We build an electron-beam wafer inspection tool and need a vacuum distribution manifold for its roughing system.
It joins the pump and chamber lines with a gauge and a nitrogen vent, so that all see the same pressure, and lets overpressure out to an exhaust.

1. Volume: about 60 a year, spares included.
2. Mounting: a flat frame with four M6 screws on 114.3 mm (left to right) by 50.8 mm. Heights and distances below start from the centre of this pattern.
3. Large lines: ISO 2861 KF40. The front line is 67.5 mm up and the back line 80 mm up. Both bring their own clamps, 75 mm across, with six 10-32 UNF screws on a 62 mm circle. The third line meets a free KF40 flange facing right, 80 mm up and 163.8 mm out. Every large path is at least 30 mm clear.
4. Gauge and vent lines: 1/4 in face-seal nuts, 9/16-18 UNF, one arriving from the left and one from the front. At least 4 mm clear.
5. Overpressure: with 30 standard l/min of nitrogen entering, the inside must never rise more than 0.2 bar above the room, without anyone acting. Nothing may escape below 0.05 bar. The exhaust line has a 1/4 in two-ferrule nut, 7/16-20 UNF. Whatever does this job must be replaceable without disturbing the gauge, vent or large lines.
6. Service: down to 0.001 mbar, in air and dry nitrogen, at 15 to 40 °C, with bakes to 120 °C.
7. Load: 100 N downward on the free flange, under vacuum.
8. Room: 280 mm left to right, 90 mm front to back, 140 mm high. Mass at most 2.5 kg.
9. Cleanliness: no lubricant and no sliding parts in the gas.
10. Storage: spares wait for months, and dust must stay out of every opening.
11. Cost: a premium product. Cleanliness and uptime come before price.

# The design

The lines fix most of the outside: three KF40 connections at given heights, two of them needing tapped holes for other people's clamps. I have to find a body that holds those holes, joins the bores and stays under 2.5 kg, and a relief that opens at a fraction of a bar yet seals against vacuum.

**One body for six lines**

A welded cross of tube is the light answer. But the clamps need tapped holes on a 62 mm circle, so the front and back ports would each be a thick plate welded to the cross. The small ports would need bosses and the whole thing a bracket. That puts a vacuum weld at each of six ports before the branches themselves are joined. A casting needs a pattern for 60 pieces a year and risks pores into the vacuum. I mill one block from plate instead.

The 75 mm clamps set the column at 76.2 mm square. It is 127 mm high, and the clamp on the right face reaches 117 mm. Feet 9.5 mm thick bring the base to 127 mm long, with R10 at their roots and 7.1 mm holes for the M6 screws. About 620 cm³ of metal remains after boring. In aluminium 6061-T6 that is 1.67 kg; in stainless it would be nearly 5 kg, so aluminium it is.

The front axis lies 12.5 mm below the back one. I bore all three large ports 40 mm in diameter and 58.5 mm deep, so the front and back bores run past each other for 40.8 mm. A 30 mm ball can then step from one height to the other. The depth is limited by the screw holes. A hole drilled 14.5 mm deep, plus its 0.7 mm point, ends about 2.5 mm from the flat end of the opposite bore. Each port has a land sunk 0.2 mm, faced on the lathe about its own axis so that the lay runs round the seal.

The small ports share the left face. The relief port is at 80 mm and breaks straight into the end of the side bore. The other two sit at 45 mm, 15.9 mm either side of centre. A straight 5 mm drilling at that height would only graze the front bore, whose underside is at 47.5 mm. So I drill 5 mm passages rising at 20° from the points of the port holes. They enter the bore properly, and a jig guides the drill.

The fittings are bought: a face-seal elbow facing forward, a straight face-seal connector and a tube adapter, all with 1/4 NPT threads. A plain straight thread tightened on a shoulder would stop the elbow at whatever angle it reached. The taper lets me aim it. The price is PTFE tape on three threads into the vacuum.

**Reaching the free flange**

The right-hand flange is 163.8 mm out. Extending the column that far would add 126 mm at 45.5 cm² of section, or 1.5 kg, and break the mass limit. A tube does it for 0.17 kg, or about 0.33 kg with its flanges and clamp. I take 38.1 x 1.6 mm stainless 304, 34.9 mm clear, sawn and faced square. Two turned 304 flanges are TIG-welded to it from the inside, so no crevice opens to the vacuum. The nipple measures 122 mm over its faces.

100 N at the far face gives 12.2 N m at the near face. The weld through the flange's 1.2 mm lip sees about 11 MPa of shear (12,200 / (π x 17.5² x 1.2)). The lip reaches 1.75 mm inward from the socket's wall, so its root also bends, at about 90 MPa (12.7 N/mm x 1.75 x 6 / 1.2²), under half of 304's yield.

A solid clamp ring with a 46 mm bore can't pass a 55 mm flange, so the ring is split. One turned aluminium ring, parted with a 3.2 mm cut, gives both halves. Its 15° cone pulls on the flange's back, and a 0.4 mm gap stays under it, so the screws load the flange and not the block's face. A bought centring ring with a 5 mm O-ring seals. Its web stops the squeeze at 3.9 mm, or 22%.

Six 10-32 screws at 1 N m pull about 1 kN each (1 / (0.2 x 0.00483)), 6.2 kN in all. Even if the O-ring takes a third, the joint opens only near 43 N m (4,100 N x 20.8 mm / 2). The web bears on a ring just 0.4 mm wide, about 120 MPa if it takes everything. The aluminium stands that, but over-tightening would mark the land.

**A relief that opens at a tenth of a bar**

At 0.2 bar a seal 11.5 mm across feels 2 N (104 mm² x 0.02 MPa). Spread over its 36 mm circumference, that is 0.06 N/mm, far too little to squeeze an O-ring. A thin lip will bend under it. I mould an FKM lip onto a steel poppet, flaring outward so that the atmosphere presses it onto a flat seat. Vacuum adds 10 N and bends the lip 0.5 mm, until the poppet's steel nose lands.

A coil spring would need a guide for the poppet to slide in, and that sheds particles. I use a flat spring instead, laser cut from 0.3 mm hard 301 strip with three spiral arms. It pushes the poppet shut and also carries it 0.5 mm clear of the wall. I estimate 1.6 N/mm. When the lip just leaves the seat, the spring is bent 0.8 mm and pushes 1.3 N, which over the lip's circle gives about 0.12 bar. At full lift, 1.5 mm, it pushes 2.9 N at an estimated 680 MPa.

Body and cap are turned in 316L and laser welded all round. The hexagon is on the body, so the weld carries the outlet nut's torque. At 20 N m and 1.2 mm depth that is 25 MPa. I could buy a check valve; making it costs more but gives me the low opening pressure with nothing sliding. It hangs on the adapter by a two-ferrule nut and comes off whole.

**Putting it together**

The nipple is welded and leak tested first. The valve is stacked on its inlet: poppet, spring, cap. Its opening pressure is checked with the cap held down, and only then is it welded.

The elbow goes into the block first. Its arm reaches 27 mm sideways as it turns, and the connector's threaded end would be in the way. Connector and adapter follow, then the valve on its nut and ferrules, and then the nipple with its clamp, tightened in opposite pairs. Tape and dust caps go on last. One frame screw sits under the elbow with 28 mm of height, and the connector overhangs part of another, so these two need hexagon heads and an open spanner.

**Against the list**

1. Volume: met; everything made comes from stock except one small rubber moulding.
2. Mounting: met, 114.3 x 50.8 mm.
3. Large lines: met; positions as given, and the tightest place is the tube at 34.9 mm.
4. Small lines: met, 4.6 mm in the fittings.
5. Overpressure: to be tested. I estimate opening at 0.11 to 0.12 bar and 30 l/min at 0.16 bar, through the valve alone. That leaves 0.04 bar for the exhaust line, so I must ask the buyer for its length and bore and work out its loss before release. The 0.05 bar floor isn't shown for a baked valve: a lip set flat by bakes under vacuum would leave 0.3 mm of spring preload, or 0.046 bar (0.3 x 1.6 N / 104 mm²). The preload has to be fixed from the set measured after a bake. Replacement is met: one nut at the adapter, plus the exhaust line.
6. Service: to be tested by helium leak test and bake. The taped threads are the likeliest leaks. If the lip clings to the seat it may need 9.4 N to bend fully, close to the 10 N available; if the nose then fails to land, the lip must be moulded thinner.
7. Load: met, 12.2 N m against about 43 N m.
8. Room and mass: met, 258 x 84 x 127 mm with the dust caps on, and about 2.2 kg.
9. Cleanliness: met for lubricant and sliding guides; the lip still touches its seat, so particles are to be tested.
10. Storage: met. PVC tape, pressed down onto the sealing lands, closes the front and back bores and their screw holes. These holes reach 68.4 mm one way (62 + 6.4) and 60.1 mm the other (53.7 + 6.4). Tape from a 50.8 mm roll would leave them open, so I cut it 74 x 66 mm from a wider one. Push-on PVC caps close the free flange and the three small ends, which a sealed bag alone would leave open as soon as it was unsealed. The spares still go into the bag. The exhaust line can't be fitted until the outlet's cap, which would block the relief, is off. The lands and the capped ends need an alcohol wipe, and tape and caps come off before any bake.
11. Cost: not costed. A worn seal means replacing the whole valve.

design.py (build123d, millimetres) builds the pieces and their assembly, and ends with product, the parts list, where each made piece names the folder of its shop programs. Its other words: bodies: what moves as one, the first standing still; joins: how the copies of a body hold; joints: a tree, each at 0 in the pose drawn; flexible: thin and springy; stops: copies that meet at the end of a range; order: each copy with the way it comes from, and how far; show: about six seconds of the product at work; stands: false if it is held, hung or bolted down; mounted: what a wall, door or bench holds; hosted: borne by the machine named in part_of; bends: pressed aside as the other moves; part_of: the larger machine; yearly: how many are made in a year; spec: the ratings, loads, sizes and flows of such a product.

FILE: design.py
"""Vacuum distribution port block: three KF40 ports, two face-seal ports and a check valve."""
from math import cos, radians, tan

from build123d import *


# Block
WIDTH, HEIGHT, SPAN = 76.2, 127, 127
FOOT_T, FOOT_R = 9.5, 10
FOOT_HOLE, FOOT_PITCH = 7.1, (114.3, 50.8)
FACET = 12.7  # along each edge of the four top corners
MAIN_Z, FRONT_Z = 80, 67.5
LOW_Z, LOW_Y = 45, 15.9
BORE_D, BORE_DEPTH = 40, 58.5  # the three crossing bores
LAND_D, LAND_DEPTH = 55.5, 0.2
VALVE_SPOT, LOW_SPOT = 30, 22
VALVE_DRILLING, LOW_DRILLING = 20, 15  # depths of the core holes
PASSAGE_D, PASSAGE_L, PASSAGE_RISE = 5, 15, 20  # from each lower core hole up into the front bore
DRILL_POINT = tan(radians(20)) / 2  # length of a 140 degree point, in diameters
EDGE = 0.3

# KF40 flange, ISO 2861, and the tube between two of them
KF_D, KF_RIM, KF_SLOPE = 55, 3, tan(radians(15))
KF_RECESS, KF_RECESS_DEPTH = 41.2, 2.5
FLANGE_T = 5.1
SOCKET_D, SOCKET_FLOOR = 38.4, 3.7  # clears the raw tube, and leaves a lip for the inside weld
TUBE_D, NIPPLE_L = 38.1, 122
TUBE_WALL = 1.6
TUBE_BORE, TUBE_L = TUBE_D - 2 * TUBE_WALL, NIPPLE_L - 2 * SOCKET_FLOOR
RING_LIP, RING_BORE, RING_H, RING_WEB = 41, 40, 8, 3.9  # KF40 centring ring
SEAL_BORE, SEAL_CORD = 42, 5  # its O-ring, drawn free; the faces squeeze it 22%, to the web

# KF40 bulkhead clamp and its 10-32 UNF screws
CLAMP_D, CLAMP_T, CLAMP_SPLIT, CLAMP_GAP = 74.7, 9.4, 3.2, 0.4
CLAMP_BORE, CLAMP_POCKET, CLAMP_HOLE = 46, 55.3, 5.1
BOLT_CIRCLE, BOLTS = 62, 6
SCREW_D, SCREW_PITCH, SCREW_CORE, SCREW_SINK = 4.83, 25.4 / 32, 4.05, 6.4
SCREW_L, SCREW_TAPPED, SCREW_DRILLED = 19.05, 12, 14.5
HEAD_D, HEAD_H, HEAD_KEY, HEAD_KNURLS = 7.9, 4.8, 3.97, 30
WASHER_D, WASHER_BORE, WASHER_T = 11.1, 5.2, 0.8

# 1/4 NPT, ASME B1.20.1
PIPE_D, PIPE_PITCH = 13.25, 25.4 / 18  # ports and fittings taper 1:16; both are drawn at their mean major diameter
PIPE_THREADED, PIPE_NECK = 11.3, 11.8
PIPE_CORE, PIPE_TAPPED = 11.1, 11.7  # tap drill, and the taper tap's length from its tip to its gauge plane
PIPE_ENGAGED = 8.6  # hand-tight (5.8) and two turns

# 1/4 male face seal, 9/16-18 UNF
FACE_D, FACE_PITCH, FACE_L, FACE_RELIEF = 14.29, 25.4 / 18, 15.7, 3
NOSE_D, NOSE_L = 12.2, 4.8
BEAD_D, BEAD_H, BEAD_W = 7.85, 0.4, 1.6
GAS_BORE = 4.6

# Catalogue connector, adapter and forged elbow; REACH is measured from the block's face
HEX_T = 5
CONNECTOR_AF, CONNECTOR_REACH = 15.88, 3.3
ADAPTER_AF, ADAPTER_REACH, STUB_D, STUB_L = 14.29, 4.5, 6.35, 16.3
ELBOW_T, ELBOW_W, ELBOW_LAND, ELBOW_SLOPE, ELBOW_R, ELBOW_HEEL_R = 15, 17.5, 3.2, 30, 2.2, 0.5
ELBOW_RUN, ELBOW_BRANCH, ELBOW_REACH, ELBOW_BEVEL = 11.5, 12.3, 18.3, 1.5
ELBOW_OVERRUN = 2.5  # each drilling runs this far past the other's axis
CONNECTOR_PIPE, ADAPTER_PIPE, ELBOW_PIPE = (
    gap + LAND_DEPTH + PIPE_ENGAGED for gap in (CONNECTOR_REACH, ADAPTER_REACH, ELBOW_REACH - ELBOW_BRANCH))

# 1/4 two-ferrule tube fitting, 7/16-20 UNF
# The ferrules are drawn without the nose by which the back one enters the front one
FIT_D, FIT_PITCH, FIT_L, FIT_RELIEF, FIT_NECK, FIT_NOSE = 11.11, 25.4 / 20, 10.3, 2.6, 9.4, 1
FIT_MOUTH, FIT_SOCKET, FIT_DEPTH, FIT_SLOPE = 8.5, 6.5, 7.9, tan(radians(20))  # takes tube to 6.48, ASTM A269
NUT_AF, NUT_L, NUT_COLLAR_D, NUT_COLLAR_L = 14.29, 12.7, 13.8, 3.2
NUT_CORE, NUT_BORE, NUT_WALL, NUT_TAPPED = 9.9, 6.5, 2, 8.2
FERRULE_D, FERRULE_L, FERRULE_NOSE, BACK_FERRULE_L = 9.2, 4.8, 2.4, 2.2

# Check valve; heights from the inlet's shoulder
VALVE_AF, VALVE_FACE, VALVE_HEX = 22.23, 24.6, 7
VALVE_D, VALVE_SEAM, VALVE_L = 21.8, 9, 13.8
VALVE_TURN, NUT_TURN = 5, 15  # degrees at which the hexagons come tight
VALVE_WALL, CHAMBER_D, LEDGE, LIFT = 2, 15, 7, 1.5
SPIGOT_D, SPIGOT_BORE, PLAY = 19, 17.4, 0.1  # the cap's spigot pinches the spring's rim on the ledge
ARM_RELIEF = 0.5  # inside the ledge, so that the spring's arms touch nothing
GAS_SLOT_W, GAS_SLOT_L, GAS_SLOT_DEPTH = 4, 12, 2.2  # in the cap, past the poppet at its stop

# Poppet; heights from the seat. It hangs in the spring's hub, 0.5 clear of the chamber's wall
STOP_D, STOP_L = 6.5, 2  # the nose that lands on the seat
POPPET_D, POPPET_BACK, POPPET_L = 14, 3, 6.5
STEM_D, PIN_D = 7.6, 6
PAD_D, PAD_T = 11, 0.8  # the seal, FKM of 60 Shore A, is bonded to the nose and the disc
LIP_ROOT, LIP_TIP, LIP_D = (7, 9.7), (11.2, 11.7), 12.6  # inner and outer diameters of its lip
LIP_PROUD = 0.5  # drawn free; vacuum (10 N) bends the lip down by 20% of the seal's height, until the nose lands

# Flat guide spring with three spiral arms: 1.6 N/mm, 680 MPa at full lift
SPRING_T, SPRING_SLOT, SPIRAL_START, SPIRAL_PITCH = 0.3, 0.5, 4.9, 1.4
SPIRAL_RADII = [SPIRAL_START + n * SPIRAL_PITCH for n in range(3)]
SPIRAL_CENTRES = SPIRAL_PITCH / 2 / cos(radians(30))
PRELOAD = 0.3  # drawn flat, this far into the poppet's shoulder; the valve cracks at 0.11 bar
SHOULDER = LEDGE - VALVE_WALL + PRELOAD
SPIGOT_L, CAP_L = VALVE_SEAM - LEDGE - SPRING_T, VALVE_L - VALVE_SEAM
CAP_STOP = VALVE_WALL + POPPET_L + LIFT - VALVE_SEAM

# Ports, each a plane on the block's face with z outward; a large port has a screw on its x axis
FRONT = Plane((0, -WIDTH / 2, FRONT_Z), (0, 0, 1), (0, -1, 0))
BACK = Plane((0, WIDTH / 2, MAIN_Z), (1, 0, 0), (0, 1, 0))
SIDE = Plane((WIDTH / 2, 0, MAIN_Z), (0, 0, 1), (1, 0, 0))
VALVE_PORT, CONNECTOR_PORT, ELBOW_PORT = (
    Plane((-WIDTH / 2, y, z), (0, 0, 1), (-1, 0, 0)) for y, z in ((0, MAIN_Z), (LOW_Y, LOW_Z), (-LOW_Y, LOW_Z)))
SMALL_PORTS = [(VALVE_PORT, VALVE_SPOT, VALVE_DRILLING),
               (CONNECTOR_PORT, LOW_SPOT, LOW_DRILLING),
               (ELBOW_PORT, LOW_SPOT, LOW_DRILLING)]
# Each passage starts square to the upper flank of its core hole's point
PASSAGES = [Plane(port.location * Pos(PIPE_CORE / 4, 0, -LOW_DRILLING - DRILL_POINT * PIPE_CORE / 2) * Rot(Y=-PASSAGE_RISE))
            for port in (CONNECTOR_PORT, ELBOW_PORT)]
COVER_W, COVER_L, COVER_T = 66, 74, 0.5  # storage tape, centred on its port and covering the screw holes
DUST_CAP_T, DUST_CAP_GAP = 1, 1  # push-on caps; their floors stand clear of the sealing faces
LINE_CAP_L, OUTLET_CAP_L = 10, 7  # how far the small caps reach over the threaded ends

UP = (Align.CENTER, Align.CENTER, Align.MIN)


def threaded(d, neck, start, end):
    """Outline (r, z) from a shoulder: relief, then a thread chamfered at both ends."""
    lead = (d - neck) / 2
    return [(neck / 2, 0), (neck / 2, start), (d / 2, start + lead), (d / 2, end - lead), (neck / 2, end)]


# Turned outlines (r, z) that several pieces share
FACE_END = threaded(FACE_D, NOSE_D, FACE_RELIEF, FACE_L - NOSE_L) + [
    (NOSE_D / 2, FACE_L - BEAD_H - EDGE), (NOSE_D / 2 - EDGE, FACE_L - BEAD_H)]
FIT_END = threaded(FIT_D, FIT_NECK, FIT_RELIEF, FIT_L - FIT_NOSE) + [(FIT_NECK / 2, FIT_L)]
ELBOW_SHOULDER = [(FACE_D / 2, 0), (FACE_D / 2 + ELBOW_BEVEL / tan(radians(30)), -ELBOW_BEVEL)]
FIT_CONE = (FIT_MOUTH - FIT_SOCKET) / 2 / FIT_SLOPE
FLANGE_HUB = KF_D - 2 * (FLANGE_T - KF_RIM) / KF_SLOPE
CLAMP_CONE = [(d / 2, RING_WEB + KF_RIM - LAND_DEPTH - CLAMP_GAP + (KF_D - d) / 2 * KF_SLOPE)
              for d in (CLAMP_POCKET, CLAMP_BORE)]


def turned(*outline):
    with BuildPart() as body:
        with BuildSketch(Plane.XZ):
            Polygon(*outline, align=None)
        revolve(axis=Axis.Z)
    return body.part


def drilling(d, depth):
    return turned((0, 0), (d / 2, 0), (d / 2, -depth), (0, -depth - DRILL_POINT * d))


def corners(af):
    return af / cos(radians(30))


def hex_chamfer(af, face_d):
    """Length of the 30 degree chamfer from a hexagon's round end face to its corners."""
    return (corners(af) - face_d) / 2 * tan(radians(30))


def hexagon(af, face_d, z0, z1):
    r, lead = corners(af) / 2, hex_chamfer(af, face_d)
    with BuildPart() as bar:
        with BuildSketch(Plane.XY.offset(z0)):
            RegularPolygon(r, 6)
        extrude(amount=z1 - z0)
        add(turned((0, z0), (face_d / 2, z0), (2 * r - face_d / 2, z0 + 2 * lead),
                   (2 * r - face_d / 2, z1 - 2 * lead), (face_d / 2, z1), (0, z1)), mode=Mode.INTERSECT)
    return bar.part


def ring(outer, bore, length):
    with BuildPart() as body:
        Cylinder(outer / 2, length, align=UP)
        Hole(bore / 2)
    return body.part


def o_ring(bore, cord):
    with BuildPart() as seal:
        Torus((bore + cord) / 2, cord / 2)
    return seal.part


def pipe_end(length):
    return turned((0, 0), *threaded(PIPE_D, PIPE_NECK, length - PIPE_THREADED, length), (0, length))


def face_seal_end():
    with BuildPart() as end:
        add(turned((0, 0), *FACE_END, (0, FACE_L - BEAD_H)))
        with BuildSketch(Plane.XZ):
            with BuildLine():
                bead = ThreePointArc(((BEAD_D - BEAD_W) / 2, FACE_L - BEAD_H), (BEAD_D / 2, FACE_L),
                                     ((BEAD_D + BEAD_W) / 2, FACE_L - BEAD_H))
                Line(bead @ 1, bead @ 0)
            make_face()
        revolve(axis=Axis.Z)
    return end.part


def tube_fitting_end():
    return turned((GAS_BORE / 2, 0), *FIT_END, (FIT_MOUTH / 2, FIT_L), (FIT_SOCKET / 2, FIT_L - FIT_CONE),
                  (FIT_SOCKET / 2, FIT_L - FIT_DEPTH), (GAS_BORE / 2, FIT_L - FIT_DEPTH))


def make_block():
    with BuildPart() as block:
        Box(WIDTH, WIDTH, HEIGHT, align=UP)
        with BuildSketch(Plane.XZ):  # feet
            Rectangle(SPAN, FOOT_T, align=(Align.CENTER, Align.MIN))
        extrude(amount=WIDTH / 2, both=True)
        fillet(block.edges().filter_by(Axis.Y).group_by(Axis.Z)[1].sort_by(Axis.X)[1:3], FOOT_R)
        with Locations((0, 0, FOOT_T)), GridLocations(*FOOT_PITCH, 2, 2):
            Hole(FOOT_HOLE / 2)
        for x in (-1, 1):  # corner facets
            for y in (-1, 1):
                split(bisect_by=Plane((x * WIDTH / 2, y * WIDTH / 2, HEIGHT - FACET), z_dir=(x, y, 1)), keep=Keep.BOTTOM)
        with Locations(FRONT, BACK, SIDE):  # KF40 bulkhead ports
            Hole(LAND_D / 2, LAND_DEPTH)
            Hole(KF_RECESS / 2, LAND_DEPTH + KF_RECESS_DEPTH)
            with PolarLocations(BOLT_CIRCLE / 2, BOLTS):
                add(drilling(SCREW_CORE, SCREW_DRILLED), mode=Mode.SUBTRACT)
                CounterSinkHole(SCREW_D / 2, SCREW_SINK / 2, SCREW_TAPPED, 90)
        for port in (FRONT, BACK, SIDE):  # cavity
            with Locations(port):
                Hole(BORE_D / 2, BORE_DEPTH)
        for port, spot, depth in SMALL_PORTS:  # 1/4 NPT ports
            with Locations(port):
                Hole(spot / 2, LAND_DEPTH)
                add(drilling(PIPE_CORE, depth), mode=Mode.SUBTRACT)
                Hole(PIPE_D / 2, LAND_DEPTH + PIPE_TAPPED)
        with Locations(*PASSAGES):
            add(drilling(PASSAGE_D, PASSAGE_L), mode=Mode.SUBTRACT)
            Cylinder(PASSAGE_D / 2, PASSAGE_D, mode=Mode.SUBTRACT)
    return block.part


def make_tube():
    return ring(TUBE_D, TUBE_BORE, TUBE_L)


def make_flange():
    with BuildPart() as flange:
        add(turned((0, 0), (KF_D / 2, 0), (KF_D / 2, KF_RIM), (FLANGE_HUB / 2, FLANGE_T), (0, FLANGE_T)))
        chamfer(flange.edges().filter_by(GeomType.CIRCLE).sort_by(Axis.Z)[0], EDGE)
        Hole(KF_RECESS / 2, KF_RECESS_DEPTH)
        with Locations((0, 0, FLANGE_T)):
            CounterBoreHole(TUBE_BORE / 2, SOCKET_D / 2, FLANGE_T - SOCKET_FLOOR)
    return flange.part


def make_clamp_half():
    with BuildPart() as clamp:
        Cylinder(CLAMP_D / 2, CLAMP_T, align=UP)
        chamfer(clamp.edges().filter_by(GeomType.CIRCLE), EDGE)
        add(turned((0, 0), (CLAMP_POCKET / 2, 0), *CLAMP_CONE, (CLAMP_BORE / 2, CLAMP_T), (0, CLAMP_T)), mode=Mode.SUBTRACT)
        with PolarLocations(BOLT_CIRCLE / 2, BOLTS):
            Hole(CLAMP_HOLE / 2)
        split(bisect_by=Plane.YZ.offset(CLAMP_SPLIT / 2))
    return clamp.part


def make_connector():
    with BuildPart() as connector:
        add(hexagon(CONNECTOR_AF, CONNECTOR_AF - EDGE, 0, HEX_T))
        add(pipe_end(CONNECTOR_PIPE), rotation=(180, 0, 0))
        with Locations((0, 0, HEX_T)):
            add(face_seal_end())
        Hole(GAS_BORE / 2)
    return connector.part


def make_elbow():
    """The face seal points to -y, the pipe thread to +x."""
    with BuildPart() as elbow:
        with BuildSketch() as plan:
            Rectangle(ELBOW_W, 4 * ELBOW_RUN)
            Rectangle(2 * ELBOW_BRANCH, ELBOW_W, align=(Align.MIN, Align.CENTER))
            fillet(plan.vertices().group_by(Axis.X)[1].sort_by(Axis.Y)[1:3], ELBOW_R)
        extrude(amount=ELBOW_LAND / 2)
        extrude(elbow.faces().sort_by(Axis.Z)[-1], amount=(ELBOW_T - ELBOW_LAND) / 2, taper=ELBOW_SLOPE)
        mirror(about=Plane.XY)
        Box(2 * ELBOW_BRANCH, 2 * ELBOW_RUN, 2 * ELBOW_T, mode=Mode.INTERSECT)
        fillet(elbow.faces().sort_by(Axis.Y)[-1].edges(), ELBOW_HEEL_R)
        with Locations(Plane.XZ.offset(ELBOW_RUN), Plane.ZX.offset(ELBOW_RUN)):
            add(turned(*ELBOW_SHOULDER, (ELBOW_W, 0)), mode=Mode.SUBTRACT)
        for plane, shoulder, end, length in ((Plane.XZ, ELBOW_RUN, face_seal_end(), FACE_L),
                                             (Plane.YZ, ELBOW_BRANCH, pipe_end(ELBOW_PIPE), ELBOW_PIPE)):
            with Locations(plane.offset(shoulder)):
                add(end)
            with Locations(plane.offset(shoulder + length)):
                add(drilling(GAS_BORE, shoulder + length + ELBOW_OVERRUN), mode=Mode.SUBTRACT)
    return elbow.part


def make_adapter():
    with BuildPart() as adapter:
        add(hexagon(ADAPTER_AF, ADAPTER_AF + EDGE, 0, HEX_T))
        add(pipe_end(ADAPTER_PIPE), rotation=(180, 0, 0))
        Cylinder(STUB_D / 2, HEX_T + STUB_L, align=UP)
        chamfer(adapter.edges().sort_by(Axis.Z)[-1], EDGE)
        Hole(GAS_BORE / 2)
    return adapter.part


def make_tube_nut():
    with BuildPart() as nut:
        Cylinder(NUT_COLLAR_D / 2, NUT_COLLAR_L, align=UP)
        chamfer(nut.edges().sort_by(Axis.Z)[0], EDGE)
        add(hexagon(NUT_AF, NUT_COLLAR_D, NUT_COLLAR_L, NUT_L))
        with Locations((0, 0, NUT_L)):
            CounterBoreHole(NUT_BORE / 2, NUT_CORE / 2, NUT_L - NUT_WALL)
            Hole(FIT_D / 2, NUT_TAPPED)
    return nut.part


def make_valve_body():
    with BuildPart() as body:
        add(hexagon(VALVE_AF, VALVE_FACE, 0, VALVE_HEX))
        Cylinder(VALVE_D / 2, VALVE_SEAM, align=UP)
        with Locations((0, 0, VALVE_SEAM)):  # the chamber's floor is the seat; the spring lies on the ledge
            CounterBoreHole(GAS_BORE / 2, CHAMBER_D / 2, VALVE_SEAM - VALVE_WALL)
            Hole(SPIGOT_BORE / 2, VALVE_SEAM - LEDGE + ARM_RELIEF)
            Hole(SPIGOT_D / 2, VALVE_SEAM - LEDGE)
        add(tube_fitting_end(), rotation=(180, 0, 0))
    return body.part


def make_valve_cap():
    with BuildPart() as cap:
        add(ring(VALVE_D, GAS_BORE, CAP_L))
        Cylinder((SPIGOT_D - PLAY) / 2, SPIGOT_L, rotation=(180, 0, 0), align=UP)
        chamfer([cap.edges().group_by(Axis.Z)[end].sort_by(SortBy.RADIUS)[-1] for end in (0, -1)], EDGE)
        with Locations((0, 0, -SPIGOT_L)):  # room for the spring; its floor stops the poppet
            Cylinder(SPIGOT_BORE / 2, SPIGOT_L + CAP_STOP, align=UP, mode=Mode.SUBTRACT)
        with BuildSketch(Plane.XY.offset(CAP_STOP)):
            SlotOverall(GAS_SLOT_L, GAS_SLOT_W)
        extrude(amount=GAS_SLOT_DEPTH, mode=Mode.SUBTRACT)
        with Locations((0, 0, CAP_L)):
            add(tube_fitting_end())
    return cap.part


def make_poppet():
    with BuildPart() as poppet:
        with Locations((0, 0, STOP_L)):
            Cylinder(POPPET_D / 2, POPPET_BACK - STOP_L, align=UP)
            Cylinder(PIN_D / 2, POPPET_L - STOP_L, align=UP)
            Cylinder(STEM_D / 2, SHOULDER - STOP_L, align=UP)
        rims = poppet.edges().filter_by(GeomType.CIRCLE)
        chamfer([*rims.group_by(SortBy.RADIUS)[-1], rims.sort_by(Axis.Z)[-1]], EDGE)
        Cylinder(STOP_D / 2, STOP_L, align=UP)
    return poppet.part


def make_poppet_seal():
    face = STOP_L - PAD_T
    return turned((STOP_D / 2, STOP_L), (STOP_D / 2, face), (LIP_ROOT[0] / 2, face), *[(d / 2, -LIP_PROUD) for d in LIP_TIP],
                  (LIP_D / 2, 0), (LIP_ROOT[1] / 2, face), (PAD_D / 2, face), (PAD_D / 2, STOP_L))


def make_valve_spring():
    with BuildPart() as spring:
        with BuildSketch():
            Circle((SPIGOT_D - PLAY) / 2)
            Circle((PIN_D + PLAY) / 2, mode=Mode.SUBTRACT)
            for radius in SPIRAL_RADII:  # three-centre spirals
                with BuildLine(mode=Mode.PRIVATE):
                    arc = CenterArc((0, 0), radius, 30, 120)
                with PolarLocations(SPIRAL_CENTRES, 3):
                    SlotArc(arc, SPRING_SLOT, mode=Mode.SUBTRACT)
        extrude(amount=SPRING_T)
    return spring.part


def make_front_ferrule():
    tip = FIT_MOUTH / 2 - FERRULE_NOSE * FIT_SLOPE
    return turned((STUB_D / 2, 0), (FERRULE_D / 2, 0), (FERRULE_D / 2, FERRULE_L - (FERRULE_D / 2 - tip) / FIT_SLOPE),
                  (tip, FERRULE_L), (STUB_D / 2, FERRULE_L))


def make_back_ferrule():
    return ring(FERRULE_D, STUB_D, BACK_FERRULE_L)


def make_centring_ring():
    with BuildPart() as carrier:
        Cylinder(RING_LIP / 2, RING_H)
        Cylinder(SEAL_BORE / 2, RING_WEB)
        Hole(RING_BORE / 2)
    return carrier.part


def make_flange_seal():
    return o_ring(SEAL_BORE, SEAL_CORD)


def make_screw():
    with BuildPart() as screw:
        Cylinder(HEAD_D / 2, HEAD_H, align=UP)
        chamfer(screw.edges().filter_by(GeomType.CIRCLE), EDGE)
        with BuildSketch(Plane.XY.offset(HEAD_H)):  # straight knurl and socket
            with PolarLocations(HEAD_D / 2, HEAD_KNURLS):
                RegularPolygon(EDGE / 2, 4)
            RegularPolygon(corners(HEAD_KEY) / 2, 6)
        extrude(amount=-0.7 * HEAD_H, mode=Mode.SUBTRACT)
        Cylinder(SCREW_D / 2, SCREW_L, rotation=(180, 0, 0), align=UP)
        chamfer(screw.edges().sort_by(Axis.Z)[0], EDGE)
    return screw.part


def make_washer():
    return ring(WASHER_D, WASHER_BORE, WASHER_T)


def make_dust_cover():
    with BuildPart() as cover:
        Box(COVER_L, COVER_W, COVER_T, align=UP)
    return cover.part


def dust_cap(d, reach):
    """Cup over an end of diameter d whose tip is at z = 0."""
    r, top = d / 2, DUST_CAP_GAP + DUST_CAP_T
    return turned((0, DUST_CAP_GAP), (r, DUST_CAP_GAP), (r, -reach),
                  (r + DUST_CAP_T, -reach), (r + DUST_CAP_T, top), (0, top))


def make_flange_cap():
    return dust_cap(KF_D, KF_RIM)


def make_line_cap():
    return dust_cap(FACE_D, LINE_CAP_L)


def make_outlet_cap():
    return dust_cap(FIT_D, OUTLET_CAP_L)


# Where the pieces sit
RING_AT = SIDE.offset(RING_WEB / 2 - LAND_DEPTH)
NIPPLE_AT = SIDE.offset(RING_WEB - LAND_DEPTH)
FREE_END = NIPPLE_AT.offset(NIPPLE_L)
WASHERS_AT = SIDE.offset(CLAMP_GAP + CLAMP_T)
INLET_TIP = VALVE_PORT.offset(ADAPTER_REACH + HEX_T + STUB_L - FIT_DEPTH)
FERRULE_AT = INLET_TIP.offset(FERRULE_NOSE - FERRULE_L)
VALVE_AT = INLET_TIP.offset(FIT_L)
SEAT = VALVE_AT.offset(VALVE_WALL)
SPRING_AT = VALVE_AT.offset(LEDGE)
OUTLET_TIP = VALVE_AT.offset(VALVE_L + FIT_L)
CONNECTOR_TIP = CONNECTOR_PORT.offset(CONNECTOR_REACH + HEX_T + FACE_L)
ELBOW_AT = ELBOW_PORT.offset(ELBOW_REACH).origin
ELBOW_TIP = Plane(ELBOW_AT, z_dir=FRONT.z_dir).offset(ELBOW_RUN + FACE_L)

if __name__ == "__main__":
    flange, clamp, screw, washer, cover = make_flange(), make_clamp_half(), make_screw(), make_washer(), make_dust_cover()
    line_cap = make_line_cap()
    bolts = PolarLocations(BOLT_CIRCLE / 2, BOLTS, -60).locations
    assembly = Compound(children=[
        Location() * make_block(),  # Block-1
        Location(RING_AT) * make_centring_ring(),  # Centring ring-1
        Location(RING_AT) * make_flange_seal(),  # Flange seal-1
        Location(NIPPLE_AT) * flange,  # Flange-1
        Location(NIPPLE_AT.offset(SOCKET_FLOOR)) * make_tube(),  # Tube-1
        Location(FREE_END) * Rot(X=180) * flange,  # Flange-2
        *[Location(SIDE.offset(CLAMP_GAP)) * Rot(Z=turn) * clamp for turn in (0, 180)],  # Clamp half
        *[Location(WASHERS_AT) * place * washer for place in bolts],  # Washer
        *[Location(WASHERS_AT.offset(WASHER_T)) * place * screw for place in bolts],  # Screw
        Location(ELBOW_AT) * make_elbow(),  # Elbow-1
        Location(CONNECTOR_PORT.offset(CONNECTOR_REACH)) * make_connector(),  # Connector-1
        Location(VALVE_PORT.offset(ADAPTER_REACH)) * make_adapter(),  # Adapter-1
        Location(FERRULE_AT.offset(-BACK_FERRULE_L - NUT_WALL)) * Rot(Z=-NUT_TURN) * make_tube_nut(),  # Tube nut-1
        Location(FERRULE_AT.offset(-BACK_FERRULE_L)) * make_back_ferrule(),  # Back ferrule-1
        Location(FERRULE_AT) * make_front_ferrule(),  # Front ferrule-1
        Location(VALVE_AT) * Rot(Z=-VALVE_TURN) * make_valve_body(),  # Valve body-1
        Location(SEAT) * make_poppet(),  # Poppet-1
        Location(SEAT) * make_poppet_seal(),  # Poppet seal-1
        Location(SPRING_AT) * make_valve_spring(),  # Valve spring-1
        Location(VALVE_AT.offset(VALVE_SEAM)) * make_valve_cap(),  # Valve cap-1
        Location(FRONT) * cover,  # Dust cover-1
        Location(BACK) * cover,  # Dust cover-2
        Location(FREE_END) * make_flange_cap(),  # Flange cap-1
        Location(ELBOW_TIP) * line_cap,  # Line cap-1
        Location(CONNECTOR_TIP) * line_cap,  # Line cap-2
        Location(OUTLET_TIP) * make_outlet_cap(),  # Outlet cap-1
    ])


def mate(copy, name, plane):
    return [copy, name, plane.origin, plane.z_dir]


def inside(mouth):
    return mouth.offset(-5).origin


def thread(male, d, pitch, start, end, axis=Axis.Z):
    return {"male": male, "d": d, "pitch": pitch,
            "from": axis.position + axis.direction * start, "to": axis.position + axis.direction * end}


def pipe_thread(tip, axis=-Axis.Z):
    return thread(True, PIPE_D, PIPE_PITCH, tip - PIPE_THREADED, tip, axis)


def face_seal_thread(shoulder, axis=Axis.Z):
    return thread(True, FACE_D, FACE_PITCH, shoulder + FACE_RELIEF, shoulder + FACE_L - NOSE_L, axis)


def put(copies, port, travel=30):
    return {"put": copies, "from": port.z_dir, "travel": travel}


def clamp_steps(half, screws, rise):
    return [{"put": copies, "path": [[35, 0, 0], [0, 0, rise]]}
            for copies in ([f"Clamp half-{half}"], [f"Washer-{n}" for n in screws], [f"Screw-{n}" for n in screws])]


ALUMINIUM = {"material": "aluminium 6061-T6", "finish": "aluminium"}
STEEL_304 = {"material": "stainless steel 304", "finish": "stainless"}
STEEL_316 = {"material": "stainless steel 316L", "finish": "stainless"}
FKM = {"material": "rubber FKM", "finish": "black rubber"}
VACUUM = ["Block-1", "Tube-1", "Flange-1", "Flange-2", "Centring ring-1", "Flange seal-1", "Elbow-1", "Connector-1",
          "Adapter-1", "Front ferrule-1", "Valve body-1", "Poppet-1", "Poppet seal-1"]

product = {
    "name": "Vacuum distribution port block",
    "yearly": 60,
    "part_of": "electron-beam wafer inspection system",
    "stands": False, "mounted": ["Block-1"],  # in use its feet are bolted to the tool's frame
    "pieces": {
        "Block": {"folder": "block", **ALUMINIUM, "threads": [
            thread(False, PIPE_D, PIPE_PITCH, 0, -LAND_DEPTH - PIPE_TAPPED, Axis(port.location)) for port, _, _ in SMALL_PORTS]},
        "Tube": {"folder": "tube", **STEEL_304},
        "Flange": {"folder": "flange", **STEEL_304},
        "Clamp half": {"folder": "clamp_half", **ALUMINIUM},
        # Body and cap are turned from strain-hardened bar, ASTM A479; the grade is named without its temper
        "Valve body": {"folder": "valve_body", **STEEL_316, "threads": [
            thread(True, FIT_D, FIT_PITCH, -FIT_RELIEF, FIT_NOSE - FIT_L)]},
        "Valve cap": {"folder": "valve_cap", **STEEL_316},
        "Poppet": {"folder": "poppet", **STEEL_316},
        "Poppet seal": {"folder": "poppet_seal", **FKM},
        "Valve spring": {"folder": "valve_spring", "material": "stainless spring steel 301", "finish": "stainless",
                         "flexible": True},
        # The face-seal threads of elbow and connector go into the nuts of the inspection system's own lines
        "Elbow": {"bought": "male elbow, 1/4 face seal to 1/4 NPT", **STEEL_316, "grams": 74, "hosted": True,
                  "threads": [pipe_thread(ELBOW_BRANCH + ELBOW_PIPE, Axis.X), face_seal_thread(ELBOW_RUN, -Axis.Y)]},
        "Connector": {"bought": "male connector, 1/4 face seal to 1/4 NPT", **STEEL_316, "grams": 34, "hosted": True,
                      "threads": [pipe_thread(CONNECTOR_PIPE), face_seal_thread(HEX_T)]},
        "Adapter": {"bought": "male tube adapter, 1/4 in tube to 1/4 NPT", **STEEL_316, "grams": 21,
                    "threads": [pipe_thread(ADAPTER_PIPE)]},
        "Tube nut": {"bought": "nut for 1/4 in tube fitting, 7/16-20 UNF, silvered thread", **STEEL_316, "grams": 9,
                     "threads": [thread(False, FIT_D, FIT_PITCH, NUT_L, NUT_L - NUT_TAPPED)]},
        "Front ferrule": {"bought": "front ferrule for 1/4 in tube fitting", **STEEL_316, "grams": 0.9},
        "Back ferrule": {"bought": "back ferrule for 1/4 in tube fitting", **STEEL_316, "grams": 0.6},
        "Centring ring": {"bought": "KF40 centring ring, ISO 2861", **STEEL_304, "grams": 6},
        "Flange seal": {"bought": f"ORING {SEAL_BORE}x{SEAL_CORD}", **FKM},
        "Screw": {"bought": "socket cap screw 10-32 UNF x 3/4 in, ASME B18.3", **STEEL_304, "grams": 4,
                  "threads": [thread(True, SCREW_D, SCREW_PITCH, 0, -SCREW_L)]},
        "Washer": {"bought": "flat washer No. 10, 7/16 in", **STEEL_304, "grams": 0.5},
        "Dust cover": {"bought": "self-adhesive PVC tape 101.6 x 0.5, cut from the roll", "material": "PVC",
                       "finish": "black plastic", "grams": 3.3},
        "Flange cap": {"bought": "push-on vinyl cap for KF40 flange, 55 mm", "material": "PVC",
                       "finish": "black plastic", "grams": 4.4},
        "Line cap": {"bought": "push-on vinyl cap for 9/16 in thread", "material": "PVC",
                     "finish": "black plastic", "grams": 1},
        "Outlet cap": {"bought": "push-on vinyl cap for 7/16 in thread", "material": "PVC",
                       "finish": "black plastic", "grams": 0.6},
    },
    "bodies": {"frame": ["Block-1"], "poppet": ["Poppet-1", "Poppet seal-1"]},
    "joins": [
        ["Tube-1", "Flange-1", "weld"], ["Tube-1", "Flange-2", "weld"],  # TIG, from the vacuum side, clamped square in a jig
        ["Valve cap-1", "Valve body-1", "weld"],  # pulsed laser, all round, 1.2 deep, no filler, between copper chills
        ["Poppet seal-1", "Poppet-1", "overmould"],
        ["Front ferrule-1", "Adapter-1", "crimp"], ["Back ferrule-1", "Adapter-1", "crimp"],  # swaged by the nut
        ["Dust cover-1", "Block-1", "glue"], ["Dust cover-2", "Block-1", "glue"],  # the tape's own adhesive
        ["Flange cap-1", "Flange-2", "press"], ["Line cap-1", "Elbow-1", "press"],  # pushed on by hand
        ["Line cap-2", "Connector-1", "press"], ["Outlet cap-1", "Valve cap-1", "press"],
    ],
    "joints": [
        {"name": "relief", "type": "slide", "on": "frame", "moves": "poppet", "at": SEAT.origin, "axis": SEAT.z_dir,
         "range": [0, LIFT]},
    ],
    # The poppet is drawn as it stands under vacuum; at room pressure it rests on the seal's lip
    "stops": [{"joint": "relief", "at": 0, "between": ["Poppet-1", "Valve body-1"]},
              {"joint": "relief", "at": LIFT, "between": ["Poppet-1", "Valve cap-1"]}],
    "bends": [["Valve spring-1", "Poppet-1"]],
    "order": [
        {"group": "nipple", "steps": [{"put": ["Flange-1"]}, put(["Tube-1"], SIDE), put(["Flange-2"], SIDE)]},
        # The O-ring is stretched on, not slid on
        {"group": "sealing ring", "steps": [{"put": ["Centring ring-1"]}, put(["Flange seal-1"], SIDE)]},
        {"group": "sealed poppet", "steps": [{"put": ["Poppet-1"]}, put(["Poppet seal-1"], SIDE)]},
        # Built inlet down; the cap is held on the spring's rim while it is welded
        {"group": "valve", "steps": [{"put": ["Valve body-1"]}, put(["@sealed poppet"], SEAT),
                                     put(["Valve spring-1"], SEAT), put(["Valve cap-1"], SEAT)]},
        {"put": ["Block-1"]},
        # The three pipe threads seal on PTFE tape, which is not drawn
        put(["Elbow-1"], ELBOW_PORT),  # first, while it has room to swing
        put(["Connector-1"], CONNECTOR_PORT),
        put(["Adapter-1"], VALVE_PORT),
        put(["Tube nut-1"], VALVE_PORT),
        put(["Back ferrule-1"], VALVE_PORT),
        put(["Front ferrule-1"], VALVE_PORT),
        put(["@valve"], VALVE_PORT),  # hexagon toward the block, held still while the nut is turned onto it
        put(["@sealing ring"], SIDE),
        put(["@nipple"], SIDE),
        *clamp_steps(1, (1, 2, 3), 40),
        *clamp_steps(2, (4, 5, 6), -35),  # then all six screws to 1 N m, in opposite pairs
        put(["Dust cover-1"], FRONT),
        put(["Dust cover-2"], BACK),
        put(["Flange cap-1"], FREE_END),
        put(["Line cap-1"], ELBOW_TIP),
        put(["Line cap-2"], CONNECTOR_TIP),
        put(["Outlet cap-1"], OUTLET_TIP),
    ],
    "show": [{"move": {"relief": lift}, "seconds": 1.5} for lift in (LIFT, 0, LIFT, 0)],
    "spec": {
        "size": [258, 84, HEIGHT], "grams": 2190,  # with the dust covers and caps on
        "vacuum": VACUUM, "wetted": [*VACUUM, "Valve spring-1", "Valve cap-1"], "meets": ["N2", "air"],
        "mbar": 0.001, "bake_c": 120, "range_c": [15, 40],  # with the dust covers and caps off and all lines fitted
        "mates": [mate("Flange-2", "KF40 flange", FREE_END),
                  *[mate("Block-1", "KF40 port", port.offset(-LAND_DEPTH)) for port in (FRONT, BACK, SIDE)],
                  mate("Elbow-1", "face seal 1/4 male", ELBOW_TIP),
                  mate("Connector-1", "face seal 1/4 male", CONNECTOR_TIP),
                  mate("Valve cap-1", "7/16-20", OUTLET_TIP)],  # a 1/4 tube fitting, named by its thread
        # The 1 bar of loads and flows is the atmosphere outside against vacuum inside
        "loads": [{"in": "Block-1", "bar": 1}, {"in": "Tube-1", "bar": 1},
                  {"on": "Flange-2", "newtons": 100, "way": [0, 0, -1], "at": FREE_END.origin}],
        "flows": [*[{"of": "nitrogen", "bar": 1, "in": inside(mouth), "out": inside(FREE_END), "bore": bore}
                    for mouth, bore in ((FRONT, 34), (BACK, 34), (ELBOW_TIP, 4.5), (CONNECTOR_TIP, 4.5))],
                  # The valve passes 30 l/min at 0.16 bar, part open; it reaches its stop at about 0.7 bar
                  {"of": "nitrogen", "bar": 1, "in": inside(FREE_END), "out": inside(OUTLET_TIP),
                   "open": {"relief": LIFT}, "shut": {"relief": 0}}],
    },
}
